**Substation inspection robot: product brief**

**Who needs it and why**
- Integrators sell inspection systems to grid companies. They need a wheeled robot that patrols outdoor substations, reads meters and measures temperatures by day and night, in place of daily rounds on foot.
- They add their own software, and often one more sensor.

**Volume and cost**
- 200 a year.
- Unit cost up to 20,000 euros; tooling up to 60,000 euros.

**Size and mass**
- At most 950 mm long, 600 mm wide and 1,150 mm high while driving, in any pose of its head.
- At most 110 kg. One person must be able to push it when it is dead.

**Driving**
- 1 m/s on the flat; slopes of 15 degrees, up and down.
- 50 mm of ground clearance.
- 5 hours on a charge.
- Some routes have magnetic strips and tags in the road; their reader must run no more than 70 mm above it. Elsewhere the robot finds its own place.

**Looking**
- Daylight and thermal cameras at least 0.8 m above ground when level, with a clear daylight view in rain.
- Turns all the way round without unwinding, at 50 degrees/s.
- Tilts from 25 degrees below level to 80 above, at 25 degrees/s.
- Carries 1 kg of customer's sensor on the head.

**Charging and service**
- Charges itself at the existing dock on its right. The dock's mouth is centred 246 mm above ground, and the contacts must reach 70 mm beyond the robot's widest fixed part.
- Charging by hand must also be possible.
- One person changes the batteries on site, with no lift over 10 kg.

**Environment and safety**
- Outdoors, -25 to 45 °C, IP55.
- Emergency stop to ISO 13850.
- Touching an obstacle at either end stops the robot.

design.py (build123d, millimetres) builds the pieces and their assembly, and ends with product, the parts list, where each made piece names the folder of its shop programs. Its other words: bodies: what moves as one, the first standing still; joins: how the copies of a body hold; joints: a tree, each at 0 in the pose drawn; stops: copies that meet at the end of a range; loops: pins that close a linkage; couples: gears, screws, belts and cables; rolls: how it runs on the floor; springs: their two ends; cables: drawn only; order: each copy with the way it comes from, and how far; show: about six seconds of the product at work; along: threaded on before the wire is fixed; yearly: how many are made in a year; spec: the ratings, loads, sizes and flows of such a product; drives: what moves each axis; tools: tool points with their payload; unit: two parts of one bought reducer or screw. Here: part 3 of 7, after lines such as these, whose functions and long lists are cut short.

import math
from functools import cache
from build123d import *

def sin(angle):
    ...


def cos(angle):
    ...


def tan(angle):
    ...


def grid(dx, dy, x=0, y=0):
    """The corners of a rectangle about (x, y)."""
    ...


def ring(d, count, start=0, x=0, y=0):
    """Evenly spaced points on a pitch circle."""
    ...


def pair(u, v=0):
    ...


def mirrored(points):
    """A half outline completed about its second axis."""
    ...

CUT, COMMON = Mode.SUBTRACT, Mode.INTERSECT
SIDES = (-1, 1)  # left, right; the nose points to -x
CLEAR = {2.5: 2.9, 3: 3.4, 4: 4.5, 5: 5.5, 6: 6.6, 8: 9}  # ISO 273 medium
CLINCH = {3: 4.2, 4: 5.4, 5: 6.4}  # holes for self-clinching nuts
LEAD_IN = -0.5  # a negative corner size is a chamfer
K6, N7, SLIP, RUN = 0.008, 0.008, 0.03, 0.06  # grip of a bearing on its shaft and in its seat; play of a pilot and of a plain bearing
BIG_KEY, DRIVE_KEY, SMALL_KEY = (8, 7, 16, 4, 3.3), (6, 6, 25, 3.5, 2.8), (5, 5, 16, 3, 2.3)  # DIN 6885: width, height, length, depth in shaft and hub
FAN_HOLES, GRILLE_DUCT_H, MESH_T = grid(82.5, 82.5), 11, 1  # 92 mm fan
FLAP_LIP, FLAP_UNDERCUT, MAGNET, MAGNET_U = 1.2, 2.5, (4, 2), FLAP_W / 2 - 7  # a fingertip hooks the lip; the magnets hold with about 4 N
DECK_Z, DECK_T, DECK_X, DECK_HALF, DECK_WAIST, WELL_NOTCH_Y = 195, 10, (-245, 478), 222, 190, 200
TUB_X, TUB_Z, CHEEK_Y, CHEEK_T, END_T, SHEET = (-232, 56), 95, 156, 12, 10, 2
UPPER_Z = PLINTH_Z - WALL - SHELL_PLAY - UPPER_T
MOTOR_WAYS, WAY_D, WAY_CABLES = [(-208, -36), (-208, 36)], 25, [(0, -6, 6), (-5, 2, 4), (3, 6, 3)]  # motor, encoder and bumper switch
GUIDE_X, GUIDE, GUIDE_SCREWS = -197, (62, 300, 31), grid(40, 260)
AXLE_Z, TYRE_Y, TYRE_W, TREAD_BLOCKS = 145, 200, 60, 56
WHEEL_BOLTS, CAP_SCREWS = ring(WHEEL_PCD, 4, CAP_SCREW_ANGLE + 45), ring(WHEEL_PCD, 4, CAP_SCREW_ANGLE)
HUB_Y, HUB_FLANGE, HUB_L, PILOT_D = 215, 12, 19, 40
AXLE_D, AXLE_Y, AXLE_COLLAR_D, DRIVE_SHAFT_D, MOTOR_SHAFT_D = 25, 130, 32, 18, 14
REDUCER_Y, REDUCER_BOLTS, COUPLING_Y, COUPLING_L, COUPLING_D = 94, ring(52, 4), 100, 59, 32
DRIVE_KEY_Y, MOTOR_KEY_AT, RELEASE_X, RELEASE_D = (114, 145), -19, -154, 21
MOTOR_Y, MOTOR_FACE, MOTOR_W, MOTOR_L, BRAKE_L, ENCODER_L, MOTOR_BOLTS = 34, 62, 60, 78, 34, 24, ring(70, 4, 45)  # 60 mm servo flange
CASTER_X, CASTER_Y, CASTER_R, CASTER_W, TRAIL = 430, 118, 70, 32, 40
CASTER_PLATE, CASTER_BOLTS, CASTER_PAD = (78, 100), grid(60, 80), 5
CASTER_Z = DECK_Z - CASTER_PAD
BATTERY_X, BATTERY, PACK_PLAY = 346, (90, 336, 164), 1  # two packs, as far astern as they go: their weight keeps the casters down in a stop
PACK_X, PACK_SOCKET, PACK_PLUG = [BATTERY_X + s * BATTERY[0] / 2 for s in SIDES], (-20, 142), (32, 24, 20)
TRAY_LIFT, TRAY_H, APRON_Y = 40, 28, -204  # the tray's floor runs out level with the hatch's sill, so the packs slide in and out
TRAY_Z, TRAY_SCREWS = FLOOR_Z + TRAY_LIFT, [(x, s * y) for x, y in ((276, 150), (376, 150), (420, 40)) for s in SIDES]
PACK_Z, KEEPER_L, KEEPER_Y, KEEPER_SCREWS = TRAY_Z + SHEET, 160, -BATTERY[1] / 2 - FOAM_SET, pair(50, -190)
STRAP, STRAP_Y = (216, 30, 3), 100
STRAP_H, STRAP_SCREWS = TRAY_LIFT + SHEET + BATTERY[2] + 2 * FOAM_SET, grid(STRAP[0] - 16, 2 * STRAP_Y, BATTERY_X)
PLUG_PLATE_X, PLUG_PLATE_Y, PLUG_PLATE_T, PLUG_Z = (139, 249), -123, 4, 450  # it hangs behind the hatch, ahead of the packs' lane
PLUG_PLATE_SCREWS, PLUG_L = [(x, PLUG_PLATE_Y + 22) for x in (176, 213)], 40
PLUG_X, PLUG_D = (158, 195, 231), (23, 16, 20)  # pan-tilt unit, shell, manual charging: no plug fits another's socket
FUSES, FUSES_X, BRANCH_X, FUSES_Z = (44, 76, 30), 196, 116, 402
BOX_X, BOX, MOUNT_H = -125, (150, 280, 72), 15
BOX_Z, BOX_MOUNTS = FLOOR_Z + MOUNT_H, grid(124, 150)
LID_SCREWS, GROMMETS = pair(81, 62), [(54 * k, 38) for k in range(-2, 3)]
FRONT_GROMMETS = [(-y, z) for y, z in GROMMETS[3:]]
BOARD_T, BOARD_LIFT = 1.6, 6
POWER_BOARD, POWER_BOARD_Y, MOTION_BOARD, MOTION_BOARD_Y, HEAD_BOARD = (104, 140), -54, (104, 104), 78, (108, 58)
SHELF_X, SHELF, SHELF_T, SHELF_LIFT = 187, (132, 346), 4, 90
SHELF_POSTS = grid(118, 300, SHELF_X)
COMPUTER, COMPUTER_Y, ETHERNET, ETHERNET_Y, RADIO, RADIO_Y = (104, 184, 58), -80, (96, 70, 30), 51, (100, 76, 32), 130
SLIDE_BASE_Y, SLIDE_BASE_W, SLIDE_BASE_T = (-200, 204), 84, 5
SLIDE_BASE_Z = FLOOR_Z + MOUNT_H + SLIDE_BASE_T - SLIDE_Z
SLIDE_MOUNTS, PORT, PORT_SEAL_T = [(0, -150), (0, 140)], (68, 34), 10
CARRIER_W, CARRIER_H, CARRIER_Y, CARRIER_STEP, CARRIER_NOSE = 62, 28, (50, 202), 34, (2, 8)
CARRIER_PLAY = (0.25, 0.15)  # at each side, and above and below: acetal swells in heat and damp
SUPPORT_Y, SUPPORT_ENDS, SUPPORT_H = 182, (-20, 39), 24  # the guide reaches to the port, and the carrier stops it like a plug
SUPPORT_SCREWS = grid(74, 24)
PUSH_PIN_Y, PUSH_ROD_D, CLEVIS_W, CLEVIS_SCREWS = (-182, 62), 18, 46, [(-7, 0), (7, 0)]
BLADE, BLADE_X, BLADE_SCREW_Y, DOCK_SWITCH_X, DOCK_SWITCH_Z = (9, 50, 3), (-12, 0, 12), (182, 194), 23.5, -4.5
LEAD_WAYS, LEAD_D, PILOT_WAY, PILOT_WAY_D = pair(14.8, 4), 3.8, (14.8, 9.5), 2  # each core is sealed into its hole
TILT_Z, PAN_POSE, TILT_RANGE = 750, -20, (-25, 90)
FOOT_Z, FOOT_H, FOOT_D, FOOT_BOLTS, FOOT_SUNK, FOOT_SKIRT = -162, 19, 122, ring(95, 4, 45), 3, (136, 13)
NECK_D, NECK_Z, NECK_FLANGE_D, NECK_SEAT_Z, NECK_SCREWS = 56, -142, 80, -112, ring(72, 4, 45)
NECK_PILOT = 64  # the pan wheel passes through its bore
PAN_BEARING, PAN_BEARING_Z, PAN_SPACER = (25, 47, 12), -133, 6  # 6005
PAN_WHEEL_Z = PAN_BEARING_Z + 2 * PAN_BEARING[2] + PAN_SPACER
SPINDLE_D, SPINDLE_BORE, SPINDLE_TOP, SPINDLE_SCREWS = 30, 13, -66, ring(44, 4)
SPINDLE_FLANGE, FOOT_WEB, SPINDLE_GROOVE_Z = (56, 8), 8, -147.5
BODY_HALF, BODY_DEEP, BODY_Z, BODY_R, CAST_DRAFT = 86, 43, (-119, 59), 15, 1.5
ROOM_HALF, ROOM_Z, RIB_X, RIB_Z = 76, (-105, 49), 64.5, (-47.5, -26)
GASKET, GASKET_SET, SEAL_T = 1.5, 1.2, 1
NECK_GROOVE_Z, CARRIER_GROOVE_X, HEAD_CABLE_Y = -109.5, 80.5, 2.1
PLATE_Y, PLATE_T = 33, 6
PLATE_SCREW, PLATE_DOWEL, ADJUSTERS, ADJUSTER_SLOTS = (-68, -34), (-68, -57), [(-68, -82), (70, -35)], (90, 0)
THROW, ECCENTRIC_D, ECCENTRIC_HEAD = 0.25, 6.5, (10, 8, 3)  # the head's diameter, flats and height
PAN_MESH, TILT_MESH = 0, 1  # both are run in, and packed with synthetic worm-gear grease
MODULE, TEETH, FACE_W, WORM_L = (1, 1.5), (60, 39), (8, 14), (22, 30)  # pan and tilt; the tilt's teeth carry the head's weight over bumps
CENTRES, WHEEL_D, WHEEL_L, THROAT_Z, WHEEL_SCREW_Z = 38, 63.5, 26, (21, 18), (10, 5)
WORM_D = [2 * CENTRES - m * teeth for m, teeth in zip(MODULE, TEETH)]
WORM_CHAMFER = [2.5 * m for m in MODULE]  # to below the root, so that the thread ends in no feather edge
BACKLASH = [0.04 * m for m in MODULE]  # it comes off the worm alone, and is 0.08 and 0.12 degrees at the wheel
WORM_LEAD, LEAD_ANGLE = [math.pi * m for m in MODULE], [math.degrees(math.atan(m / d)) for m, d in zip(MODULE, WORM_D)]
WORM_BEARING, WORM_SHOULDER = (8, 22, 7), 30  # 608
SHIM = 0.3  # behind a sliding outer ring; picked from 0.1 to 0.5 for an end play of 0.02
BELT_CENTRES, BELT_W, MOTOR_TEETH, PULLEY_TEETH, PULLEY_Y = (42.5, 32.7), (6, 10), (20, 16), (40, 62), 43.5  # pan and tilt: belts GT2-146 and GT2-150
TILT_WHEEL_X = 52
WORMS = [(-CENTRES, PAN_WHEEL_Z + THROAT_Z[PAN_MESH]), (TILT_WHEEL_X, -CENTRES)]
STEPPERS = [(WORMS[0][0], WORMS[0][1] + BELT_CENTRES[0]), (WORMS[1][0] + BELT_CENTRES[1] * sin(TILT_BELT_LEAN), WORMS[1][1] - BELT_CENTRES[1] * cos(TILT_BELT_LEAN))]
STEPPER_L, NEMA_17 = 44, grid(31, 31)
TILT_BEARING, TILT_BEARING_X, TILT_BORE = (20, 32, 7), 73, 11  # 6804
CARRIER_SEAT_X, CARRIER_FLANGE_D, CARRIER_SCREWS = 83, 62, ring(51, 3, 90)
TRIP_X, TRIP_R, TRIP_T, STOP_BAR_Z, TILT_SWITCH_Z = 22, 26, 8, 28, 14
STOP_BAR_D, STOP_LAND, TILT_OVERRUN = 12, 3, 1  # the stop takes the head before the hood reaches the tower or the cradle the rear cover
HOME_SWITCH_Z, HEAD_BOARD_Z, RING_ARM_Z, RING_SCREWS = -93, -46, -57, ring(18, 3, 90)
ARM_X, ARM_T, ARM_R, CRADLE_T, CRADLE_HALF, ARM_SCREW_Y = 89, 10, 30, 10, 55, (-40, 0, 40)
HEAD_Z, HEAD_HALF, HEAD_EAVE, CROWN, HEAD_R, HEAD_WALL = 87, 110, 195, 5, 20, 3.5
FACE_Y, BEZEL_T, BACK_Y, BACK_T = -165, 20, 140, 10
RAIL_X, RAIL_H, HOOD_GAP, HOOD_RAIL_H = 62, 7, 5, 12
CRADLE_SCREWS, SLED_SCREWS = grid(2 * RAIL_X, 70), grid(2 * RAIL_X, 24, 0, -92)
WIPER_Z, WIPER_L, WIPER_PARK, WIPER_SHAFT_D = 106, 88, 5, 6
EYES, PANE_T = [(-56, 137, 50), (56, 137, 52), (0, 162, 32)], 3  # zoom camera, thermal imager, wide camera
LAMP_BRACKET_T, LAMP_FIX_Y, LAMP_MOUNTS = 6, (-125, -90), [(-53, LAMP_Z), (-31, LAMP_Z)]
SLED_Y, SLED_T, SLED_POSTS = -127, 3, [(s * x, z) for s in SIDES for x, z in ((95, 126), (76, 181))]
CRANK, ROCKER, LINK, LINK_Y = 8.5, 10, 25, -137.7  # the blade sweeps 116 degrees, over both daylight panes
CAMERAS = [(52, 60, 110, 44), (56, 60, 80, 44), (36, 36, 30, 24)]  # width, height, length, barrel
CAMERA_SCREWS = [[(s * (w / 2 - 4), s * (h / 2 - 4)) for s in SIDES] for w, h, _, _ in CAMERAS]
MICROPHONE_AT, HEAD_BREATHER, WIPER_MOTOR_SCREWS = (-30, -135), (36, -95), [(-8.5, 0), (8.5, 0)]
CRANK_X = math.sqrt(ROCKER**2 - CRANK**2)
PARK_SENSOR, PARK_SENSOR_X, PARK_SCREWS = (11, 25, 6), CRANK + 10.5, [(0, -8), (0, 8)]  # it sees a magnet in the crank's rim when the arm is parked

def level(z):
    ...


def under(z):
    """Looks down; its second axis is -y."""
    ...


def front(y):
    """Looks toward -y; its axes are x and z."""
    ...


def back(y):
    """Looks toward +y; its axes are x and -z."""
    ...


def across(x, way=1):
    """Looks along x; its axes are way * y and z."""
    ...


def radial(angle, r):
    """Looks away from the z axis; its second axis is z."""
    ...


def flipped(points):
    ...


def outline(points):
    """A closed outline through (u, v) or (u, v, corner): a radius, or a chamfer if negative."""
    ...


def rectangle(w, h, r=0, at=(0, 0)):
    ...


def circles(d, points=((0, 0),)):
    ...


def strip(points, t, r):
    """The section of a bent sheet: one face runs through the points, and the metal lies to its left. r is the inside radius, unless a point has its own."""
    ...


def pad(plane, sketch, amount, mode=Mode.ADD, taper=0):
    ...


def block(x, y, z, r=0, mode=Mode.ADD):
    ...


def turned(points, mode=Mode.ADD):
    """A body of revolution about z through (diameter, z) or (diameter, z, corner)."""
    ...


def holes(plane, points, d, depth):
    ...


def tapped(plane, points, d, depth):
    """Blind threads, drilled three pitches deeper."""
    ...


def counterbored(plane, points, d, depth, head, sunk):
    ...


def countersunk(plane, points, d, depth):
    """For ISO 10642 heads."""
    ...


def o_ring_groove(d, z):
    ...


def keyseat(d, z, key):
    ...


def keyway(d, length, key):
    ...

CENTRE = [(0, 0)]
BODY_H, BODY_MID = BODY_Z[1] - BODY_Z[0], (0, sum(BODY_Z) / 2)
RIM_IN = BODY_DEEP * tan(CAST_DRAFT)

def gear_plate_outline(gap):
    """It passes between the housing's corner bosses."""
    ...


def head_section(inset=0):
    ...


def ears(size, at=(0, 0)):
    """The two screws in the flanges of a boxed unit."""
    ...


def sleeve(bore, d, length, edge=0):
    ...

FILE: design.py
def make_coupling():
    with BuildPart() as part:
        add(sleeve(DRIVE_SHAFT_D, COUPLING_D, COUPLING_L, LEAD_IN))
        keyway(DRIVE_SHAFT_D, COUPLING_L, DRIVE_KEY)
        holes(radial(135, COUPLING_D / 2), [(0, y - COUPLING_Y) for y in DRIVE_KEY_Y], 5, 10)
    return part.part

def make_hub():
    with BuildPart() as part:
        turned([(AXLE_D, 0, LEAD_IN), (78, 0, LEAD_IN), (78, HUB_FLANGE, LEAD_IN), (PILOT_D - 0.1, HUB_FLANGE), (PILOT_D - 0.1, HUB_L, LEAD_IN), (AXLE_D, HUB_L, LEAD_IN)])
        keyway(AXLE_D, HUB_L, BIG_KEY)
        holes(level(HUB_FLANGE), WHEEL_BOLTS, 8, HUB_FLANGE)
    return part.part


def make_axle_washer():
    with BuildPart() as part:
        turned([(CLEAR[8], 0), (36, 0, LEAD_IN), (36, 5.5, LEAD_IN), (17.92, 5.5), (CLEAR[8], 1.04)])  # ISO 10642 M8
    return part.part


# Battery and electronics

def make_battery_tray():
    x, y = BATTERY[0] + PACK_PLAY / 2 + SHEET, BATTERY[1] / 2 + SHEET
    with BuildPart() as part:
        pad(front(y - 5), strip(mirrored([(-x, TRAY_H), (-x, 0)]), SHEET, SHEET), 2 * y - 10)
        pad(across(5 - x), strip([(APRON_Y, 0), (y, 0), (y, TRAY_H)], SHEET, SHEET), 2 * x - 10)
        holes(level(SHEET), [(u - BATTERY_X, v) for u, v in TRAY_SCREWS], 5, SHEET)
        holes(level(SHEET), KEEPER_SCREWS, CLINCH[5], SHEET)
    return part.part


def make_pack_keeper():
    with BuildPart() as part:
        pad(across(-KEEPER_L / 2), strip([(APRON_Y + 2, 0), (KEEPER_Y, 0), (KEEPER_Y, TRAY_H + 4)], SHEET, SHEET), KEEPER_L)
        holes(level(SHEET), KEEPER_SCREWS, CLEAR[5], SHEET)
    return part.part


def make_battery_strap():
    with BuildPart() as part:
        pad(Plane.XY, rectangle(*STRAP[:2], 4), STRAP[2])
        holes(level(STRAP[2]), pair(STRAP_SCREWS[-1][0] - BATTERY_X), CLEAR[5], STRAP[2])
    return part.part


PLUG_HOLES, FUSE_SCREWS = [(x, PLUG_Z) for x in PLUG_X], [(x + v, FUSES_Z) for x in (FUSES_X, BRANCH_X) for _, v in ears(FUSES)]


def make_plug_plate():
    face, low = front(PLUG_PLATE_Y), FUSES_Z - FUSES[0] / 2 - 2
    with BuildPart() as part:
        pad(across(PLUG_PLATE_X[0]), strip([(PLUG_PLATE_Y + 32, UPPER_Z), (PLUG_PLATE_Y, UPPER_Z), (PLUG_PLATE_Y, low)], PLUG_PLATE_T, PLUG_PLATE_T), PLUG_PLATE_X[1] - PLUG_PLATE_X[0])
        pad(face, rectangle(FUSES[1] + 8, FUSES[0] + 4, 4, (BRANCH_X, FUSES_Z)), -PLUG_PLATE_T)
        pad(face, rectangle(FUSES[1] - 28, FUSES[0] - 14, 4, (FUSES_X, FUSES_Z)), -PLUG_PLATE_T, CUT)  # the fixed leads leave the main fuses at the back
        holes(level(UPPER_Z), PLUG_PLATE_SCREWS, CLEAR[5], PLUG_PLATE_T)
        for at, d in zip(PLUG_HOLES, PLUG_D):
            holes(face, [at], d + 0.5, PLUG_PLATE_T)
        holes(face, FUSE_SCREWS, 4, PLUG_PLATE_T)
    return part.part


def board_holes(size, y=0):
    return grid(size[0] - 10, size[1] - 10, 0, y)


BOX_STANDOFFS = board_holes(POWER_BOARD, POWER_BOARD_Y) + board_holes(MOTION_BOARD, MOTION_BOARD_Y)


def make_electronics_box():
    x, y, h = BOX[0] / 2, BOX[1] / 2, BOX[2]
    with BuildPart() as part:
        pad(front(y - 5), strip(mirrored([(-x, h), (-x, 0)]), SHEET, SHEET), 2 * y - 10)
        pad(across(5 - x), strip(mirrored([(-y, h + SHEET), (-y, 0)]), SHEET, SHEET), 2 * x - 10)
        holes(level(SHEET), BOX_MOUNTS, CLEAR[5], SHEET)
        holes(level(SHEET), BOX_STANDOFFS, CLINCH[3], SHEET)
        holes(across(x), LID_SCREWS, CLINCH[3], 2 * x)
        holes(across(x), GROMMETS, 22, SHEET)
        holes(across(-x, -1), FRONT_GROMMETS, 22, SHEET)
    return part.part


LID_Z = BOX[2] + 2 * SHEET


def make_box_lid():
    x = BOX[0] / 2 + 0.1
    with BuildPart() as part:
        pad(front(BOX[1] / 2), strip(mirrored([(-x, LID_Z - 22), (-x, LID_Z - SHEET)]), SHEET, SHEET), BOX[1])
        holes(across(x + SHEET), LID_SCREWS, CLEAR[3] + 0.2, 2 * (x + SHEET))
        holes(level(LID_Z), CENTRE, PLUG_D[1] + 0.5, SHEET)
    return part.part


SHELF_UNIT_SCREWS = ears(COMPUTER, (0, COMPUTER_Y)) + ears(ETHERNET, (0, ETHERNET_Y)) + ears(RADIO, (0, RADIO_Y))


def make_shelf():
    with BuildPart() as part:
        pad(Plane.XY, rectangle(*SHELF, 6), SHELF_T)
        for x, y in STRAP_SCREWS[:2]:
            pad(Plane.XY, rectangle(26, 14, 4, (x + 6 - SHELF_X, y)), SHELF_T, CUT)
        holes(level(SHELF_T), [(x - SHELF_X, y) for x, y in SHELF_POSTS], CLEAR[5], SHELF_T)
        holes(level(SHELF_T), SHELF_UNIT_SCREWS, 4, SHELF_T)
    return part.part


# Charging slide; its origin lies on the push rod's axis

def make_slide_base():
    with BuildPart() as part:
        block((-SLIDE_BASE_W / 2, SLIDE_BASE_W / 2), SLIDE_BASE_Y, (-SLIDE_BASE_T, 0), 4)
        holes(Plane.XY, SLIDE_MOUNTS, CLEAR[5], SLIDE_BASE_T)
        holes(Plane.XY, [(x, SUPPORT_Y + y) for x, y in SUPPORT_SCREWS] + [(x, PUSH_PIN_Y[0]) for x, _ in CLEVIS_SCREWS], 4, SLIDE_BASE_T)
    return part.part


def make_clevis():
    with BuildPart() as part:
        pad(front(10), strip(mirrored([(-CLEVIS_W / 2, 10), (-CLEVIS_W / 2, SLIDE_BASE_Z)]), 3, 3), 20)
        holes(level(SLIDE_BASE_Z + 3), CLEVIS_SCREWS, CLEAR[4], 3)
        holes(across(CLEVIS_W / 2), CENTRE, CLEAR[6], CLEVIS_W)
    return part.part


def support(height, side):
    ends = sorted(side * y for y in SUPPORT_ENDS)
    block((-SLIDE_BASE_W / 2, SLIDE_BASE_W / 2), ends, (-height, 0), 2)
    half, deep = CARRIER_W / 2 + CARRIER_PLAY[0], CARRIER_H / 2 + CARRIER_PLAY[1]
    block((-half, half), ends, (-deep, 0), mode=CUT)
    holes(Plane.XY, SUPPORT_SCREWS, CLEAR[4], height)


def make_lower_support():
    with BuildPart() as part:
        support(-SLIDE_BASE_Z, 1)
        pad(Plane.XY, rectangle(SMALL_KEY[0], SMALL_KEY[2], SMALL_KEY[0] / 2), -CARRIER_H / 2 - SMALL_KEY[3], CUT)
    return part.part


def make_upper_support():
    with BuildPart() as part:
        support(SUPPORT_H, -1)
        holes(Plane.XY, [(DOCK_SWITCH_X, 0)], 8, SUPPORT_H)
    return part.part


def make_contact_carrier():
    half, top, step = CARRIER_W / 2, CARRIER_H / 2, CARRIER_Y[1] - CARRIER_STEP
    with BuildPart() as part:
        pad(level(-top), outline(mirrored([(half, CARRIER_Y[0]), (half, CARRIER_Y[1] - CARRIER_NOSE[1]), (half - CARRIER_NOSE[0], CARRIER_Y[1])])), CARRIER_H)
        for side in SIDES:
            block(sorted((side * 12, side * 28)), (CARRIER_Y[0] - 10, step - 2), (-9, top), 4.5, CUT)
        block((-17.5, 17.5), (step + 2, CARRIER_Y[1] + 5), (0, top), 3.5, CUT)
        holes(back(step + 6), flipped(LEAD_WAYS), LEAD_D, 13)
        holes(back(step + 6), flipped([PILOT_WAY]), PILOT_WAY_D, 13)
        block((-2.6, 2.6), CARRIER_Y, (-top, 2.3 - top), mode=CUT)
        holes(front(CARRIER_Y[0]), CENTRE, PUSH_ROD_D, 23)
        with Locations(back(CARRIER_Y[0] + 23)):
            Cone(PUSH_ROD_D / 2, 0, 0.3 * PUSH_ROD_D, align=(Align.CENTER, Align.CENTER, Align.MIN), mode=CUT)
        holes(level(top), [(0, PUSH_PIN_Y[1])], 5, CARRIER_H)
        holes(level(top), [(DOCK_SWITCH_X, SUPPORT_Y)], 5, 8)
        holes(Plane.XY, [(x, y) for x in BLADE_X for y in BLADE_SCREW_Y], 4, top)
        holes(back(CARRIER_Y[1]), pair(DOCK_SWITCH_X, -DOCK_SWITCH_Z), 8, CARRIER_STEP + 6)
    return part.part


def make_blade():
    w, length, t = BLADE
    start = BLADE_SCREW_Y[0] - 8
    with BuildPart() as part:
        pad(Plane.XY, outline(mirrored([(w / 2, start, 1), (w / 2, start + length, 4)])), t)
        holes(level(t), [(0, y) for y in BLADE_SCREW_Y], CLEAR[4], t)
    return part.part


# Pan and tilt gearing

def make_spindle():
    thread, flange, top = PAN_WHEEL_Z + WHEEL_L - 2, SPINDLE_FLANGE[0] - SLIP, FOOT_Z + FOOT_H
    base = top - SPINDLE_FLANGE[1]
    with BuildPart() as part:
        turned([(SPINDLE_BORE, base, -1), (flange, base, LEAD_IN), (flange, top, LEAD_IN), (SPINDLE_D - SLIP, top, 0.8), (SPINDLE_D - SLIP, PAN_BEARING_Z, LEAD_IN), (AXLE_D + K6, PAN_BEARING_Z),
                (AXLE_D + K6, PAN_WHEEL_Z - 1), (AXLE_D - SLIP, PAN_WHEEL_Z), (AXLE_D - SLIP, thread), (22.6, thread), (22.6, thread + 3), (AXLE_D - SLIP, thread + 3),
                (AXLE_D - SLIP, SPINDLE_TOP, -1), (SPINDLE_BORE, SPINDLE_TOP, LEAD_IN)])
        o_ring_groove(SPINDLE_FLANGE[0], SPINDLE_GROOVE_Z)
        keyseat(AXLE_D, PAN_WHEEL_Z + WHEEL_L / 2, BIG_KEY)
        holes(level(top), SPINDLE_SCREWS, 5, SPINDLE_FLANGE[1])
        tapped(level(SPINDLE_TOP), RING_SCREWS, 2.5, 5)
    return part.part


def make_neck():
    d, bore, top = NECK_D - SLIP, PAN_BEARING[1], PAN_WHEEL_Z + 3
    with BuildPart() as part:
        turned([(bore, NECK_Z, LEAD_IN), (d, NECK_Z, LEAD_IN), (d, NECK_SEAT_Z - 6), (NECK_FLANGE_D, NECK_SEAT_Z - 6, LEAD_IN), (NECK_FLANGE_D, NECK_SEAT_Z, LEAD_IN), (NECK_PILOT - SLIP, NECK_SEAT_Z),
                (NECK_PILOT - SLIP, top, LEAD_IN), (41, top), (41, PAN_WHEEL_Z), (bore, PAN_WHEEL_Z)])
        pad(level(PAN_BEARING_Z), circles(49.5), -1.85, CUT)  # DIN 472
        o_ring_groove(NECK_PILOT, NECK_GROOVE_Z)
        holes(level(NECK_SEAT_Z), NECK_SCREWS, CLEAR[4], 6)
    return part.part


HOB_CENTRES, END_RELIEF = CENTRES + 0.5, (0.06, 0.02)  # the hob is a little larger than the worm; the eased tooth ends let the grease in
THROAT_R = [HOB_CENTRES - m * (teeth + 2) / 2 for m, teeth in zip(MODULE, TEETH)]
ROOT_ARC_R, FLANK_ARCS = (8.5, 11), (1, 2)  # the roots' radius across the face; the arcs that make up a flank
WRAP_W = (FACE_W[PAN_MESH], 11)  # beyond this width the teeth run straight out


def throat_rise(k, h):
    """How far the teeth, which wrap round the worm, stand out at h from the wheel's middle."""
    return ROOT_ARC_R[k] - math.sqrt(ROOT_ARC_R[k]**2 - min(abs(h), WRAP_W[k] / 2)**2)


def gear_section(k, h):
    """Involute teeth of 20 degrees at h from the wheel's middle, one of them on -y."""
    pitch, shift = MODULE[k] * TEETH[k] / 2, throat_rise(k, h)
    base = pitch * cos(20)

    def flank_at(r, middle, side):
        slope = math.acos(min(base / r, 1))
        half = (WORM_LEAD[k] / 4 + shift * (tan(20) - END_RELIEF[k])) / pitch + tan(20) - math.radians(20) - math.tan(slope) + slope
        return Vector(r, 0, THROAT_Z[k] + h).rotate(Axis.Z, middle + math.degrees(side * half + h * tan(LEAD_ANGLE[k]) / pitch))

    def arcs(points):
        return [Edge.make_three_point_arc(*points[2 * n:2 * n + 3]) for n in range(FLANK_ARCS[k])]

    root, step, edges = pitch - 1.25 * MODULE[k] + shift, 360 / TEETH[k], []
    first = -90 % step
    radii = [root + (WHEEL_D / 2 - root) * n / (2 * FLANK_ARCS[k]) for n in range(2 * FLANK_ARCS[k] + 1)]
    for n in range(TEETH[k]):
        rising, falling = ([flank_at(r, first + n * step, side) for r in radii] for side in SIDES)
        edges += [*arcs(rising), Edge.make_line(rising[-1], falling[-1]), *arcs(falling[::-1]), Edge.make_line(falling[0], flank_at(root, first + (n + 1) * step, -1))]
    return Face(Wire(edges))


def worm_wheel_hub(k):
    """The pan wheel's nose reaches into the neck, down to the bearing."""
    nose = [(36, 0, -2), (36, 4), (42, 4, LEAD_IN)] if k == PAN_MESH else [(42, 0, LEAD_IN)]
    turned([(AXLE_D, 0, LEAD_IN), *nose, (42, WHEEL_L), (AXLE_D, WHEEL_L, LEAD_IN)])


def worm_wheel_blank(k):
    with BuildPart() as part:
        worm_wheel_hub(k)
        add(Pos(0, 0, THROAT_Z[k] - FACE_W[k] / 2) * sleeve(36, WHEEL_D, FACE_W[k]))
    return part.part


def worm_wheel(k):
    with BuildPart() as part:
        loft([gear_section(k, n * WRAP_W[k] / 4) for n in range(-2, 3)])
        if FACE_W[k] > WRAP_W[k]:
            for side in SIDES:
                loft([gear_section(k, side * w / 2) for w in (WRAP_W[k], FACE_W[k])])
        with Locations((0, 0, THROAT_Z[k])):
            Torus(HOB_CENTRES, THROAT_R[k], mode=CUT)
        holes(level(WHEEL_L), CENTRE, 36, WHEEL_L)
        worm_wheel_hub(k)
        keyway(AXLE_D, WHEEL_L, BIG_KEY)
        holes(across(-21, -1), [(0, WHEEL_SCREW_Z[k])], 5, 10)
    return part.part


def make_worm_wheel():
    return worm_wheel(PAN_MESH)


def make_tilt_worm_wheel():
    return worm_wheel(TILT_MESH)


def worm_blank(k):
    bore, _, width = WORM_BEARING
    d, end, half = WORM_D[k] + 2 * MODULE[k], WORM_SHOULDER + width, WORM_L[k] / 2
    with BuildPart() as part:
        turned([(0, -end), (bore + K6, -end, LEAD_IN), (bore + K6, -WORM_SHOULDER), (10.4, -WORM_SHOULDER), (10.4, -half, 1), (d, -half, -WORM_CHAMFER[k]), (d, half, -WORM_CHAMFER[k]),
                (10.4, half, 1), (10.4, WORM_SHOULDER), (bore + K6, WORM_SHOULDER), (bore + K6, end), (bore - SLIP, end + 1), (bore - SLIP, PULLEY_Y + 13, LEAD_IN), (0, PULLEY_Y + 13)])
    return part.part


WORM_ROOT = [d - 2.5 * m for d, m in zip(WORM_D, MODULE)]
WORM_GAP = [round(lead / 2 + play - 2.5 * m * tan(20), 2) for lead, play, m in zip(WORM_LEAD, BACKLASH, MODULE)]  # at the root


def worm(k):
    root, floor, depth = WORM_ROOT[k] / 2, WORM_GAP[k] / 2, 2.75 * MODULE[k]
    mouth = floor + depth * tan(20)
    with BuildPart() as groove:
        gap = outline([(root, -floor), (root + depth, -mouth), (root + depth, mouth), (root, floor)])
        sweep(Plane.XZ * gap, Edge.make_helix(WORM_LEAD[k], WORM_LEAD[k], WORM_D[k] / 2), is_frenet=True)
    with BuildPart() as part:
        add(worm_blank(k))
        block((3.5, 5), (-4, 4), (PULLEY_Y - 1, PULLEY_Y + 14), mode=CUT)
        for turn in range(-4, 4):
            add(Pos(0, 0, turn * WORM_LEAD[k]) * groove.part, mode=CUT, clean=False)
    return part.part


def make_worm():
    return worm(PAN_MESH)


def make_tilt_worm():
    return worm(TILT_MESH)


def make_tilt_shaft():
    d, end, seat = TILT_BEARING[0], ARM_X + ARM_T, TILT_BEARING_X + TILT_BEARING[2]
    half = [(AXLE_D - SLIP, TILT_BEARING_X - 2, LEAD_IN), (23, TILT_BEARING_X - 2), (23, TILT_BEARING_X), (d + K6, TILT_BEARING_X), (d + K6, seat), (d - SLIP, seat + 1), (d - SLIP, end, LEAD_IN), (TILT_BORE, end, -1.5)]
    with BuildPart() as part:
        turned(half + [(p[0], -p[1], *p[2:]) for p in reversed(half)])
        keyseat(AXLE_D, TILT_WHEEL_X - THROAT_Z[TILT_MESH] + WHEEL_L / 2, BIG_KEY)
        keyseat(AXLE_D, TRIP_X, BIG_KEY)
        for side in SIDES:
            block((d / 2 - 0.8, d), (-d, d), sorted((side * ARM_X, side * end)), mode=CUT)
        pad(front(0), rectangle(8, 26, 4), AXLE_D, CUT)
    return part.part


def make_tilt_carrier():
    d, bore, width = TILT_BEARING
    shoulder, face = TILT_BEARING_X + width + SHIM, ARM_X - 1
    with BuildPart() as part:
        turned([(bore, TILT_BEARING_X, LEAD_IN), (PILOT_D - SLIP, TILT_BEARING_X, LEAD_IN), (PILOT_D - SLIP, CARRIER_SEAT_X), (CARRIER_FLANGE_D, CARRIER_SEAT_X, -0.3), (CARRIER_FLANGE_D, face, LEAD_IN),
                (d + 1, face), (d + 1, face - 1.5), (28, face - 1.5), (28, shoulder), (bore, shoulder)])
        o_ring_groove(PILOT_D, CARRIER_GROOVE_X)
        countersunk(level(face), CARRIER_SCREWS, 4, face - CARRIER_SEAT_X)
    return part.part


TRIP_MIDDLE = sum(TILT_RANGE) / 2 - 90


def trip_ring_blank(stock):
    """A land at each end of its lobe lies flat on the stop bar just past the tilt's range."""
    reach, facing = STOP_BAR_Z - STOP_BAR_D / 2, 180 - (TILT_RANGE[1] - TILT_RANGE[0]) / 2 - TILT_OVERRUN
    lever = math.sqrt(TRIP_R**2 - reach**2) - STOP_LAND
    with BuildPart() as part:
        with BuildSketch():
            Circle(TRIP_R)
            split(bisect_by=radial(TRIP_MIDDLE, reach * cos(facing) + lever * sin(facing)))
            for side in SIDES:
                split(bisect_by=radial(TRIP_MIDDLE + side * facing, reach), keep=Keep.BOTTOM)
            Circle(20)
        extrude(amount=TRIP_T)
        holes(level(TRIP_T), CENTRE, AXLE_D - 2 * stock, TRIP_T)
    return part.part


def make_trip_ring():
    with BuildPart() as part:
        add(trip_ring_blank(0))
        keyway(AXLE_D, TRIP_T, BIG_KEY)
        holes(across(-20, -1), [(0, TRIP_T / 2)], 5, 10)
    return part.part


def gear_plate(bar_hole):
    top = level(PLATE_T)
    pad(Plane.XY, gear_plate_outline(0), PLATE_T)
    pad(Plane.XY, rectangle(64, 50, 8, (-22, 10)), PLATE_T, CUT)
    holes(top, WORMS, 18, PLATE_T)
    holes(top, [PLATE_SCREW], CLEAR[5], PLATE_T)
    pad(Plane.XY, rectangle(7, 4 + SLIP, (4 + SLIP) / 2, PLATE_DOWEL), PLATE_T, CUT)
    pad(Plane.XY, rectangle(ECCENTRIC_D, ECCENTRIC_D + 2, ECCENTRIC_D / 2, ADJUSTERS[0]), PLATE_T, CUT)
    pad(Plane.XY, rectangle(ECCENTRIC_D + 11, ECCENTRIC_D, ECCENTRIC_D / 2, (ADJUSTERS[1][0] + 5, ADJUSTERS[1][1])), PLATE_T, CUT)
    holes(top, [(TRIP_X, TILT_SWITCH_Z)], 8, PLATE_T)
    holes(top, [(TRIP_X, STOP_BAR_Z)], bar_hole, PLATE_T)


STEPPER_BOLTS = [(x + u, z + v) for x, z in STEPPERS for u, v in NEMA_17]
RING_ARM_SCREWS = pair(5, RING_ARM_Z + 12)


def make_motor_plate():
    with BuildPart() as part:
        gear_plate(STOP_BAR_D + SLIP)
        holes(level(4), WORMS, WORM_BEARING[1] - N7, 4)
        holes(level(PLATE_T), STEPPERS, 23, PLATE_T)
        holes(level(PLATE_T), STEPPER_BOLTS, 3.9, PLATE_T)  # the play sets the belt's tension
    return part.part


def make_board_plate():
    with BuildPart() as part:
        gear_plate(STOP_BAR_D - 0.03)
        holes(level(PLATE_T), WORMS, WORM_BEARING[1], 4 + SHIM)
        holes(level(PLATE_T), board_holes(HEAD_BOARD, HEAD_BOARD_Z), 3, PLATE_T)
        holes(level(PLATE_T), RING_ARM_SCREWS, CLEAR[3], PLATE_T)
        holes(level(PLATE_T), [(0, HOME_SWITCH_Z)], 8, PLATE_T)
    return part.part


def eccentric_blank():
    d, _, height = ECCENTRIC_HEAD
    with BuildPart() as part:
        turned([(0, 0.5 - PLATE_T), (ECCENTRIC_D - RUN, 0.5 - PLATE_T, -0.3), (ECCENTRIC_D - RUN, 0), (d, 0), (d, height, -0.3), (0, height)])
    return part.part


def make_eccentric():
    d, flats, height = ECCENTRIC_HEAD
    with BuildPart() as part:
        add(eccentric_blank())
        block((-flats / 2, flats / 2), (-d, d), (-PLATE_T, height), mode=COMMON)
        holes(level(height), [(THROW, 0)], 4.1, height + PLATE_T)
    return part.part


def make_slip_ring_arm():
    with BuildPart() as part:
        pad(across(-10), strip([(-9, RING_ARM_Z), (PLATE_Y, RING_ARM_Z), (PLATE_Y, RING_ARM_Z + 18)], SHEET, SHEET), 20)
        holes(level(RING_ARM_Z + SHEET), CENTRE, 8.2, SHEET)
        holes(front(PLATE_Y - SHEET), RING_ARM_SCREWS, CLINCH[3], SHEET)
    return part.part


def make_cover_gasket():
    with BuildPart() as part:
        pad(Plane.XY, rectangle(2 * (BODY_HALF - RIM_IN) - 1, BODY_H - 2 * RIM_IN - 1, BODY_R, BODY_MID), GASKET)
        pad(Plane.XY, rectangle(2 * ROOM_HALF + 3, ROOM_Z[1] - ROOM_Z[0] + 3, 9, (0, sum(ROOM_Z) / 2)), GASKET, CUT)
    return part.part


def make_cradle():
    with BuildPart() as part:
        pad(Plane.XY, rectangle(2 * ARM_X, 2 * CRADLE_HALF), CRADLE_T)
        pad(Plane.XY, rectangle(90, 70, 12), CRADLE_T, CUT)
        countersunk(level(CRADLE_T), CRADLE_SCREWS, 5, CRADLE_T)
        for side in SIDES:
            tapped(across(side * ARM_X, side), [(y, CRADLE_T / 2) for y in ARM_SCREW_Y], 5, 12)
    return part.part


# Inside the camera head

CRANK_AT = (CRANK_X, WIPER_Z + LINK)
PARK_AT = (CRANK_X + PARK_SENSOR_X, CRANK_AT[1])
PARK_WAY, PARK_WAY_D = (PARK_AT[0] - 1, PARK_AT[1] + 20), 5
CAMERA_BOLTS = [(x + u, z + v) for (x, z, _), screws in zip(EYES, CAMERA_SCREWS) for u, v in screws]
WIPER_MOTOR_BOLTS = [(CRANK_AT[0] + u, CRANK_AT[1] + v) for u, v in WIPER_MOTOR_SCREWS]


def make_head_gasket():
    with BuildPart() as part:
        pad(Plane.XY, head_section(0.3), GASKET)
        pad(Plane.XY, head_section(6), GASKET, CUT)
    return part.part


def make_camera_sled():
    floor, face = HEAD_Z + RAIL_H, front(SLED_Y)
    with BuildPart() as part:
        pad(across(-102), strip([(SLED_Y, 189), (SLED_Y, floor), (-60, floor)], SLED_T, 4), 204)
        pad(front(0), outline(mirrored([(88, 90), (88, 108), (102, 114, 3), (102, 168, 3), (85, 190)])), 200, COMMON)
        for (x, z, _), camera in zip(EYES, CAMERAS):
            holes(face, [(x, z)], camera[3] + 1, SLED_T)
        holes(face, CAMERA_BOLTS, CLEAR[3], SLED_T)
        holes(face, SLED_POSTS, CLEAR[4], SLED_T)
        holes(face, [CRANK_AT], 7.2, SLED_T)
        countersunk(face, WIPER_MOTOR_BOLTS, 3, SLED_T)
        holes(face, [(PARK_AT[0] + u, PARK_AT[1] + v) for u, v in PARK_SCREWS], 3, SLED_T)
        holes(face, [PARK_WAY], PARK_WAY_D, SLED_T)
        holes(level(floor + SLED_T), SLED_SCREWS, CLINCH[4], SLED_T)
    return part.part


def make_lamp_bracket():
    with BuildPart() as part:
        block((LAMP_FIX_Y[0] - 15, LAMP_MOUNTS[1][0] + 8), (-15, 15), (0, LAMP_BRACKET_T), 5)
        countersunk(under(0), [(y, 0) for y in LAMP_FIX_Y], 4, LAMP_BRACKET_T)
        holes(level(LAMP_BRACKET_T), [(y, 0) for y, _ in LAMP_MOUNTS], CLEAR[4], LAMP_BRACKET_T)
        holes(level(LAMP_BRACKET_T), [(LAMP_FIX_Y[1] + 15, 0)], 7, LAMP_BRACKET_T)
    return part.part


def make_wiper_bush():
    with BuildPart() as part:
        turned([(WIPER_SHAFT_D, -BEZEL_T, LEAD_IN), (12.03, -BEZEL_T, LEAD_IN), (12.03, 0), (16, 0), (16, 4.9, LEAD_IN), (WIPER_SHAFT_D, 4.9, LEAD_IN)])
    return part.part


def wiper_shaft_blank(d):
    with BuildPart() as part:
        turned([(0, 0), (d, 0, -0.3), (d, 24), (4.4, 24), (4.4, 25.5), (d, 25.5), (d, 40, -0.3), (0, 40)])
        tapped(level(40), CENTRE, 3, 7)
    return part.part


def make_wiper_shaft():
    with BuildPart() as part:
        add(wiper_shaft_blank(WIPER_SHAFT_D - RUN))
        for z in ((0, 6.5), (32.5, 40)):
            block((-4, -2.5), (-3, 3), z, mode=CUT)
    return part.part


ROCKER_ANGLE = math.degrees(math.asin(CRANK / ROCKER)) - 180 - WIPER_PARK  # from the wiper arm

def make_rocker():
    with BuildPart() as part:
        with BuildSketch():
            Circle(6.5)
            with Locations(Rot(0, 0, ROCKER_ANGLE) * Pos(ROCKER / 2, 0)):
                SlotCenterToCenter(ROCKER, 7)
        extrude(amount=6.8)
        holes(level(6.8), CENTRE, WIPER_SHAFT_D, 6.8)
        holes(level(6.8), ring(2 * ROCKER, 1, ROCKER_ANGLE), 3, 6.8)
        holes(across(-8, -1), [(0, 3.4)], 3, 8)
    return part.part


def make_crank():
    with BuildPart() as part:
        add(sleeve(4, 2 * CRANK + 7, 6.4, -0.3))
        holes(level(6.4), [(0, CRANK)], 3, 6.4)
        holes(across(-CRANK - 3.5, -1), [(0, 3.2)], 3, CRANK + 3)
        holes(across(CRANK + 3.5), [(0, 3.2)], MAGNET[0] + 0.1, MAGNET[1])
    return part.part


def make_wiper_link():
    with BuildPart() as part:
        pad(Plane.XY, rectangle(8, LINK + 8, 4, (0, LINK / 2)), SHEET)
        holes(level(SHEET), [(0, 0), (0, LINK)], 3.1, SHEET)
    return part.part


def make_link_pin():
    with BuildPart() as part:
        turned([(0, -7.6), (3.03, -7.6, -0.3), (3.03, 0), (5, 0), (5, 1, -0.3), (0, 1)])
    return part.part


def board(size):
    with BuildPart() as part:
        pad(Plane.XY, rectangle(*size), BOARD_T)
        holes(level(BOARD_T), board_holes(size), 3.2, BOARD_T)
    return part.part


def make_power_board():
    return board(POWER_BOARD)


def make_motion_board():
    return board(MOTION_BOARD)


def make_head_board():
    return board(HEAD_BOARD)


# Standard parts

CAP_HEAD, BUTTON_HEAD = {2.5: 4.5, 3: 5.5, 4: 7, 5: 8.5, 6: 10, 8: 13}, {3: 5.7, 4: 7.6, 5: 9.5, 6: 10.5}


def hexagon(flats):
    return outline(ring(flats / cos(30), 6))


@cache
def cap_screw(d, length):
    with BuildPart() as part:
        turned([(0, -length), (d, -length, -0.1 * d), (d, 0), (CAP_HEAD[d], 0), (CAP_HEAD[d], d, -0.1 * d), (0, d)])
        pad(level(d), hexagon(0.8 * d), -0.55 * d, CUT)
    return part.part


@cache
def button_screw(d, length):
    with BuildPart() as part:
        turned([(0, -length), (d, -length, -0.1 * d), (d, 0), (BUTTON_HEAD[d], 0), (BUTTON_HEAD[d], 0.55 * d, 0.45 * d), (0, 0.55 * d)])
        pad(level(0.55 * d), hexagon(0.62 * d), -0.35 * d, CUT)
    return part.part


@cache
def flat_screw(d, length):
    with BuildPart() as part:
        turned([(0, -length), (d, -length, -0.1 * d), (d, -0.62 * d), (2.24 * d, 0), (0, 0)])
        pad(Plane.XY, hexagon(0.62 * d), -0.4 * d, CUT)
    return part.part


@cache
def set_screw(d, length):
    with BuildPart() as part:
        turned([(0, -length), (d, -length, -0.12 * d), (d, 0), (0, 0)])
        pad(Plane.XY, hexagon(d / 2), -0.45 * d, CUT)
    return part.part


def tapping_screw(d, length):
    with BuildPart() as part:
        turned([(0, -length), (0.2 * d, -length), (d, 0.8 * d - length), (d, 0), (1.9 * d, 0), (1.9 * d, 0.8 * d, 0.4 * d), (0, 0.8 * d)])
    return part.part


def disc(d, height, edge=0):
    with BuildPart() as part:
        turned([(0, 0), (d, 0, edge), (d, height, edge), (0, height)])
    return part.part


def nut(d, flats, height):
    with BuildPart() as part:
        pad(Plane.XY, hexagon(flats), height)
        holes(level(height), CENTRE, d, height)
    return part.part


def clinch_nut(d, body, height):
    with BuildPart() as part:
        turned([(d, -0.9), (CLINCH[d], -0.9), (CLINCH[d], 0), (body, 0), (body, height), (d, height)])
    return part.part


def make_clevis_nut():
    with BuildPart() as part:
        add(nut(6, 10, 5.2))
        turned([(6, 5.2), (9.4, 5.2), (9.4, 7, -0.7), (6, 7)])
    return part.part


def bonded_seal():
    return sleeve(4.1, 7.2, SEAL_T)


def make_dome_nut():
    with BuildPart() as part:
        pad(Plane.XY, hexagon(7), 3.2)
        turned([(0, 3), (6.5, 3), (6.5, 8, 3.2), (0, 8)])
        holes(under(0), CENTRE, 4, 6)
    return part.part


def locknut(d, outside, height):
    with BuildPart() as part:
        turned([(d, 0), (outside, 0, -2.5), (outside, height), (d, height)])
        with PolarLocations(outside / 2, 4):
            Box(4, 4, 2 * height, mode=CUT)
    return part.part


def ball_track(bore, d, width, gap):  # the balls are drawn as a rib of the outer ring
    land, edge = bore + 0.32 * (d - bore) + 2 * gap, width / 3 + gap
    return [(land, 0, -0.3), (land, edge), (land - 1.2, edge), (land - 1.2, width - edge), (land, width - edge), (land, width, -0.3)]


def inner_ring(bore, d, width):
    with BuildPart() as part:
        turned([(bore, width, -0.3), (bore, 0, -0.3), *ball_track(bore, d, width, 0)])
    return part.part


def outer_ring(bore, d, width):
    with BuildPart() as part:
        turned([(d, width, -0.3), (d, 0, -0.3), *ball_track(bore, d, width, 0.05)])
    return part.part


def lip_seal(shaft, d, width):
    with BuildPart() as part:
        turned([(d, 0), (d, width), (shaft + 1.5, width), (shaft - 0.2, width / 2), (shaft + 2, width / 3), (shaft + 3.5, width - 1.5), (d - 3, width - 1.5), (d - 3, 0)])
    return part.part


def circlip(groove, t):
    with BuildPart() as part:
        add(sleeve(groove - 9, groove - 0.1, t))
        block((0, groove), (-5, 5), (0, t), mode=CUT)
    return part.part


def key(size):
    with BuildPart() as part:
        pad(Plane.XY, rectangle(size[0], size[2], size[0] / 2), size[1])
    return part.part


def stud_spacer(section, height):
    """An M5 stud below and an M5 thread above."""
    with BuildPart() as part:
        pad(Plane.XY, section, height)
        pad(Plane.XY, circles(5), -8)
        holes(level(height), CENTRE, 5, 9)
    return part.part


def o_ring(bore, cord):
    with BuildPart() as part:
        Torus((bore + cord) / 2, cord / 2)
    return part.part


def cable_seal(hole, squeeze, length, ways):
    """A slit rubber plug; each way is a place and a cable's diameter."""
    with BuildPart() as part:
        add(disc(hole + 2 * squeeze, length, -squeeze - 0.2))
        for y, d in ways:
            holes(level(length), [(0, y)], d, length)
    return part.part


def make_deck_bush():
    with BuildPart() as part:
        add(Pos(0, 0, -DECK_T / 2) * disc(WAY_D + 1.9, DECK_T, -1.2))
        for x, y, d in WAY_CABLES:
            holes(level(DECK_T / 2), [(x, y)], d, DECK_T)
    return part.part


def grommet(bore, hole, t, lip):
    with BuildPart() as part:
        turned([(bore, -t - lip, lip / 2), (hole + 4, -t - lip, lip / 2), (hole + 4, -t), (hole, -t), (hole, 0), (hole + 4, 0), (hole + 4, lip, lip / 2), (bore, lip, lip / 2)])
    return part.part


# Bought units

def make_reducer():
    half = MOTOR_W / 2
    with BuildPart() as part:
        pad(across(half), rectangle(MOTOR_W, MOTOR_W, 5, (0, MOTOR_Y)), -half - MOTOR_FACE)
        turned([(0, MOTOR_Y), (MOTOR_W - 1, MOTOR_Y), (MOTOR_W - 1, REDUCER_Y), (PILOT_D - SLIP, REDUCER_Y), (PILOT_D - SLIP, REDUCER_Y + 3, LEAD_IN), (0, REDUCER_Y + 3)])
        holes(level(REDUCER_Y + 3), CENTRE, 17.1, REDUCER_Y + 13.1 - MOTOR_Y)
        holes(level(REDUCER_Y + 3), CENTRE, 20.1, 23)
        holes(level(REDUCER_Y - 19.9), CENTRE, 26.1, 10.2)
        holes(level(REDUCER_Y), REDUCER_BOLTS, 5, 14)
        face = Plane((-MOTOR_FACE, 0, MOTOR_Y), (0, 1, 0), (-1, 0, 0))
        holes(face, CENTRE, 50, 3.5)
        holes(face, CENTRE, 20, 10)
        holes(face.offset(-8.9), CENTRE, 26.1, MOTOR_FACE - 16.9)
        holes(face, MOTOR_BOLTS, 5, 12)
    return part.part


def make_reducer_output():
    with BuildPart() as part:
        turned([(0, MOTOR_Y - 10), (17, MOTOR_Y - 10), (17, REDUCER_Y - 30), (26, REDUCER_Y - 30), (26, REDUCER_Y - 20), (20, REDUCER_Y - 20), (20, COUPLING_Y - 1),
                (DRIVE_SHAFT_D - SLIP, COUPLING_Y - 1), (DRIVE_SHAFT_D - SLIP, AXLE_Y - 2, LEAD_IN), (0, AXLE_Y - 2)])
        keyseat(DRIVE_SHAFT_D, DRIVE_KEY_Y[0], DRIVE_KEY)
    return part.part


def make_reducer_input():
    with BuildPart() as part:
        turned([(0, 9 - MOTOR_FACE), (22, 9 - MOTOR_FACE), (26, 11 - MOTOR_FACE), (26, -9), (MOTOR_SHAFT_D, -9, LEAD_IN), (MOTOR_SHAFT_D, -31), (0, -31)])
        keyway(MOTOR_SHAFT_D, -31, SMALL_KEY)
    return part.part


def motor_case(start, length):
    pad(level(start), rectangle(MOTOR_W, MOTOR_W, -17), length)


def make_drive_motor():
    with BuildPart() as part:
        pad(Plane.XY, rectangle(MOTOR_W, MOTOR_W, 5), 7)
        motor_case(0, MOTOR_L)
        pad(Plane.XY, circles(50 - SLIP), -3)
        holes(under(-3), CENTRE, MOTOR_SHAFT_D + 0.1, MOTOR_L - 1.9)
        pad(level(12), circles(31), 52, CUT)
        holes(level(7), MOTOR_BOLTS, CLEAR[5], 7)
    return part.part


def make_drive_rotor():
    with BuildPart() as part:
        turned([(0, -30), (MOTOR_SHAFT_D, -30, LEAD_IN), (MOTOR_SHAFT_D, 12.1), (30, 12.1), (30, 63.9), (MOTOR_SHAFT_D, 63.9), (MOTOR_SHAFT_D, MOTOR_L - 5), (0, MOTOR_L - 5)])
        keyseat(MOTOR_SHAFT_D, MOTOR_KEY_AT, SMALL_KEY)
    return part.part


def make_drive_brake():
    with BuildPart() as part:
        motor_case(MOTOR_L, BRAKE_L)
        holes(back(MOTOR_W / 2), [(0, RELEASE_X + MOTOR_FACE)], 8.1, 10)
        holes(back(MOTOR_W / 2 - 7.9), [(0, RELEASE_X + MOTOR_FACE)], 12.1, 4.2)
    return part.part


def make_brake_release():
    """A quarter turn holds the brake off; its wing stands under the belly pan."""
    pan = AXLE_Z - MOTOR_W / 2 - TUB_Z
    with BuildPart() as part:
        turned([(0, -12), (12, -12), (12, -8), (8, -8), (8, pan), (RELEASE_D, pan), (RELEASE_D, pan + 3), (0, pan + 3)])
        pad(level(pan + 3), rectangle(RELEASE_D - 1, 5, 2), 12)
    return part.part


def make_drive_encoder():
    with BuildPart() as part:
        pad(level(MOTOR_L + BRAKE_L), rectangle(44, 44, 12), ENCODER_L)
    return part.part


def make_caster_plate():
    with BuildPart() as part:
        pad(Plane.XY, rectangle(*CASTER_PLATE, 8), -5)
        turned([(0, -5), (70, -5), (70, -14, 3), (16, -14), (16, -26.1), (26, -26.1), (26, -30, 2), (0, -30)])
        holes(Plane.XY, CASTER_BOLTS, CLEAR[8], 5)
    return part.part


def make_caster_fork():
    drop, gap = CASTER_R - CASTER_Z, CASTER_W / 2 + 4
    with BuildPart() as part:
        pad(front(gap + 4), outline([(-36, -15), (44, -15), (TRAIL + 15, drop - 14, 13), (TRAIL - 13, drop - 14, 13), (-32, -55, 30)]), 2 * gap + 8)
        block((-60, 80), (-gap, gap), (-CASTER_Z, -26), mode=CUT)
        pad(level(-26), circles(72), 11.9)
        holes(Plane.XY, CENTRE, 16.1, 30)
        pad(front(gap + 14), circles(12, [(TRAIL, drop)]), 2 * gap + 28)
        for y in (gap + 11, -gap - 4):
            pad(front(y), Pos(TRAIL, drop) * hexagon(18), 7)
    return part.part


def make_caster_wheel():
    half, d = CASTER_W / 2, 2 * CASTER_R - 36
    with BuildPart() as part:
        side = [(12.1, half + 3.9), (30, half + 3.9, 1), (34, 6, 3), (d - 12, 6, 3), (d - 8, half - 1), (d, half - 1)]
        turned(side + [(p[0], -p[1], *p[2:]) for p in reversed(side)])
        with PolarLocations(d / 4 + 6, 6):
            Box(d / 2 - 16, 3, CASTER_W - 6)
    return part.part


def make_caster_tyre():
    half, d = CASTER_W / 2, 2 * CASTER_R
    with BuildPart() as part:
        turned([(d - 36, -half), (d, -half, 9), (d, half, 9), (d - 36, half)])
    return part.part


def make_caster_pad():  # it reaches the tail plate, and shuts the bumper switch's slot
    x, y = (size / 2 + 2 for size in CASTER_PLATE)
    with BuildPart() as part:
        block((-x, DECK_X[1] - CASTER_X), (-y, y), (0, CASTER_PAD), 10)
        holes(level(CASTER_PAD), CASTER_BOLTS, CLEAR[8], CASTER_PAD)
    return part.part


def make_battery():
    """It slides on two runners; its handle and its socket look toward the hatch."""
    x, y, h = BATTERY[0] / 2, BATTERY[1] / 2, BATTERY[2]
    with BuildPart() as part:
        block((-x, x), (-y, y), (2, h))
        fillet(part.edges(), 4)
        for at in SIDES:
            pad(across(at * (x - 15) - 5), rectangle(2 * y - 12, 8, -2, (0, 4)), 10)
        block((6 - x, x - 6), (-y - 28, 5 - y), (80, 92), 4)
        block((12 - x, x - 12), (-y - 21, -y), (80, 92), mode=CUT)
        pad(front(-y), rectangle(*PACK_PLUG[:2], 3, PACK_SOCKET), SOCKET_H)
        pad(front(-y), Pos(*PACK_SOCKET) * pack_plug_nose(), SOCKET_H, CUT)
    return part.part


def pack_plug_nose():
    """Two cut corners key it."""
    u, v = PACK_PLUG[0] / 2 - 3, PACK_PLUG[1] / 2 - 3
    return outline(mirrored([(u, -v, -5), (u, v, 1)]))


def make_pack_plug():
    with BuildPart() as part:
        pad(Plane.XY, rectangle(*PACK_PLUG[:2], 3), PACK_PLUG[2])
        pad(Plane.XY, pack_plug_nose(), 0.5 - SOCKET_H)
    return part.part


SOCKET_H = 6


def boxed_unit(size, fins=0, hole=CLEAR[4], flange=3):
    """A case on two flanges, with a row of sockets along one edge of its top."""
    x, y, h = size[0] / 2, size[1] / 2 - 10, size[2]
    with BuildPart() as part:
        pad(Plane.XY, rectangle(*size[:2], 3), flange)
        block((-x, x), (-y, y), (0, h), 3)
        block((3 - x, 15 - x), (4 - y, y - 4), (h, h + SOCKET_H))
        if fins:
            with Locations((9, 0, h)), GridLocations(8, 1, fins, 1):
                Box(4, 2 * y, 14, mode=CUT)
        holes(level(flange), ears(size), hole, flange)
    return part.part


def flanged_unit(profile):
    """A round unit on the flange of a 92 mm fan."""
    with BuildPart() as part:
        pad(Plane.XY, rectangle(92, 92, 5), 3)
        holes(level(3), CENTRE, 86, 3)
        holes(level(3), FAN_HOLES, 4, 3)
        turned(profile)
    return part.part


def make_grille_mesh():
    with BuildPart() as part:
        pad(Plane.XY, rectangle(92, 92, 5), MESH_T)
        holes(level(MESH_T), FAN_HOLES, 4, MESH_T)
    return part.part


def make_fan():
    with BuildPart() as part:
        add(flanged_unit([(86, 0), (90, 0), (90, 25), (86, 25)]))
        pad(level(3), circles(34), 22)
        with Locations((0, 0, 14)), PolarLocations(30, 7):
            Box(27, 1.5, 18, rotation=(35, 0, 0))
        with Locations((0, 0, 25.75)), PolarLocations(0, 2, 45, 180):
            Box(90, 1.5, 1.5)
        for d in range(22, 83, 12):
            turned([(d - 1.5, 25), (d + 1.5, 25), (d + 1.5, 26.5), (d - 1.5, 26.5)])
    return part.part


def make_guide_sensor():
    with BuildPart() as part:
        pad(Plane.XY, rectangle(*GUIDE[:2], 4), -GUIDE[2])
        counterbored(under(-GUIDE[2]), GUIDE_SCREWS, 4, GUIDE[2], 9, GUIDE[2] - 8)
    return part.part


def make_push_rod():
    with BuildPart() as part:
        block((-19.8, 19.8), (PUSH_PIN_Y[0] - 8, PUSH_PIN_Y[0] + 12), (-8, 8))
        pad(front(-95), rectangle(38, 55, 12, (0, 12.5)), 75)
        pad(front(CARRIER_Y[0] - 10), circles(28), 140)
        holes(back(CARRIER_Y[0] - 10), CENTRE, PUSH_ROD_D, 170)
        holes(across(20), [(PUSH_PIN_Y[0], 0)], 6.1, 40)
    return part.part


def make_push_ram():
    with BuildPart() as part:
        pad(front(PUSH_PIN_Y[1] + 10), circles(PUSH_ROD_D - 0.1), 201.9)
        holes(level(10), [(0, PUSH_PIN_Y[1])], 5, 20)
    return part.part


def make_stepper():
    with BuildPart() as part:
        pad(Plane.XY, rectangle(42, 42, -5), -STEPPER_L)
        pad(Plane.XY, circles(22), 2)
        holes(level(2), CENTRE, 5.1, STEPPER_L)
        pad(level(-8), circles(22.5), -26, CUT)
        holes(Plane.XY, NEMA_17, 3, 5)
    return part.part


def make_stepper_rotor():
    with BuildPart() as part:
        turned([(0, -41), (5, -41), (5, -33.9), (22, -33.9), (22, -8.1), (5, -8.1), (5, 24, -0.3), (0, 24)])
        block((2, 3), (-3, 3), (8, 24), mode=CUT)
    return part.part


def make_stepper_encoder():
    with BuildPart() as part:
        pad(level(-STEPPER_L), rectangle(38, 38, 8), -12)
    return part.part


def pulley_d(teeth):
    return 2 * teeth / math.pi - 0.5


def pulley(teeth, bore, belt_w):  # without its teeth
    d, rim = pulley_d(teeth), belt_w + 7
    with BuildPart() as part:
        turned([(bore, 0), (bore + 9, 0), (bore + 9, 5), (d + 4, 5), (d + 4, 6), (d, 6), (d, rim), (d + 4, rim), (d + 4, rim + 1), (bore, rim + 1)])
        holes(across(bore / 2 + 5), [(0, 2.5)], 3, 6)
    return part.part
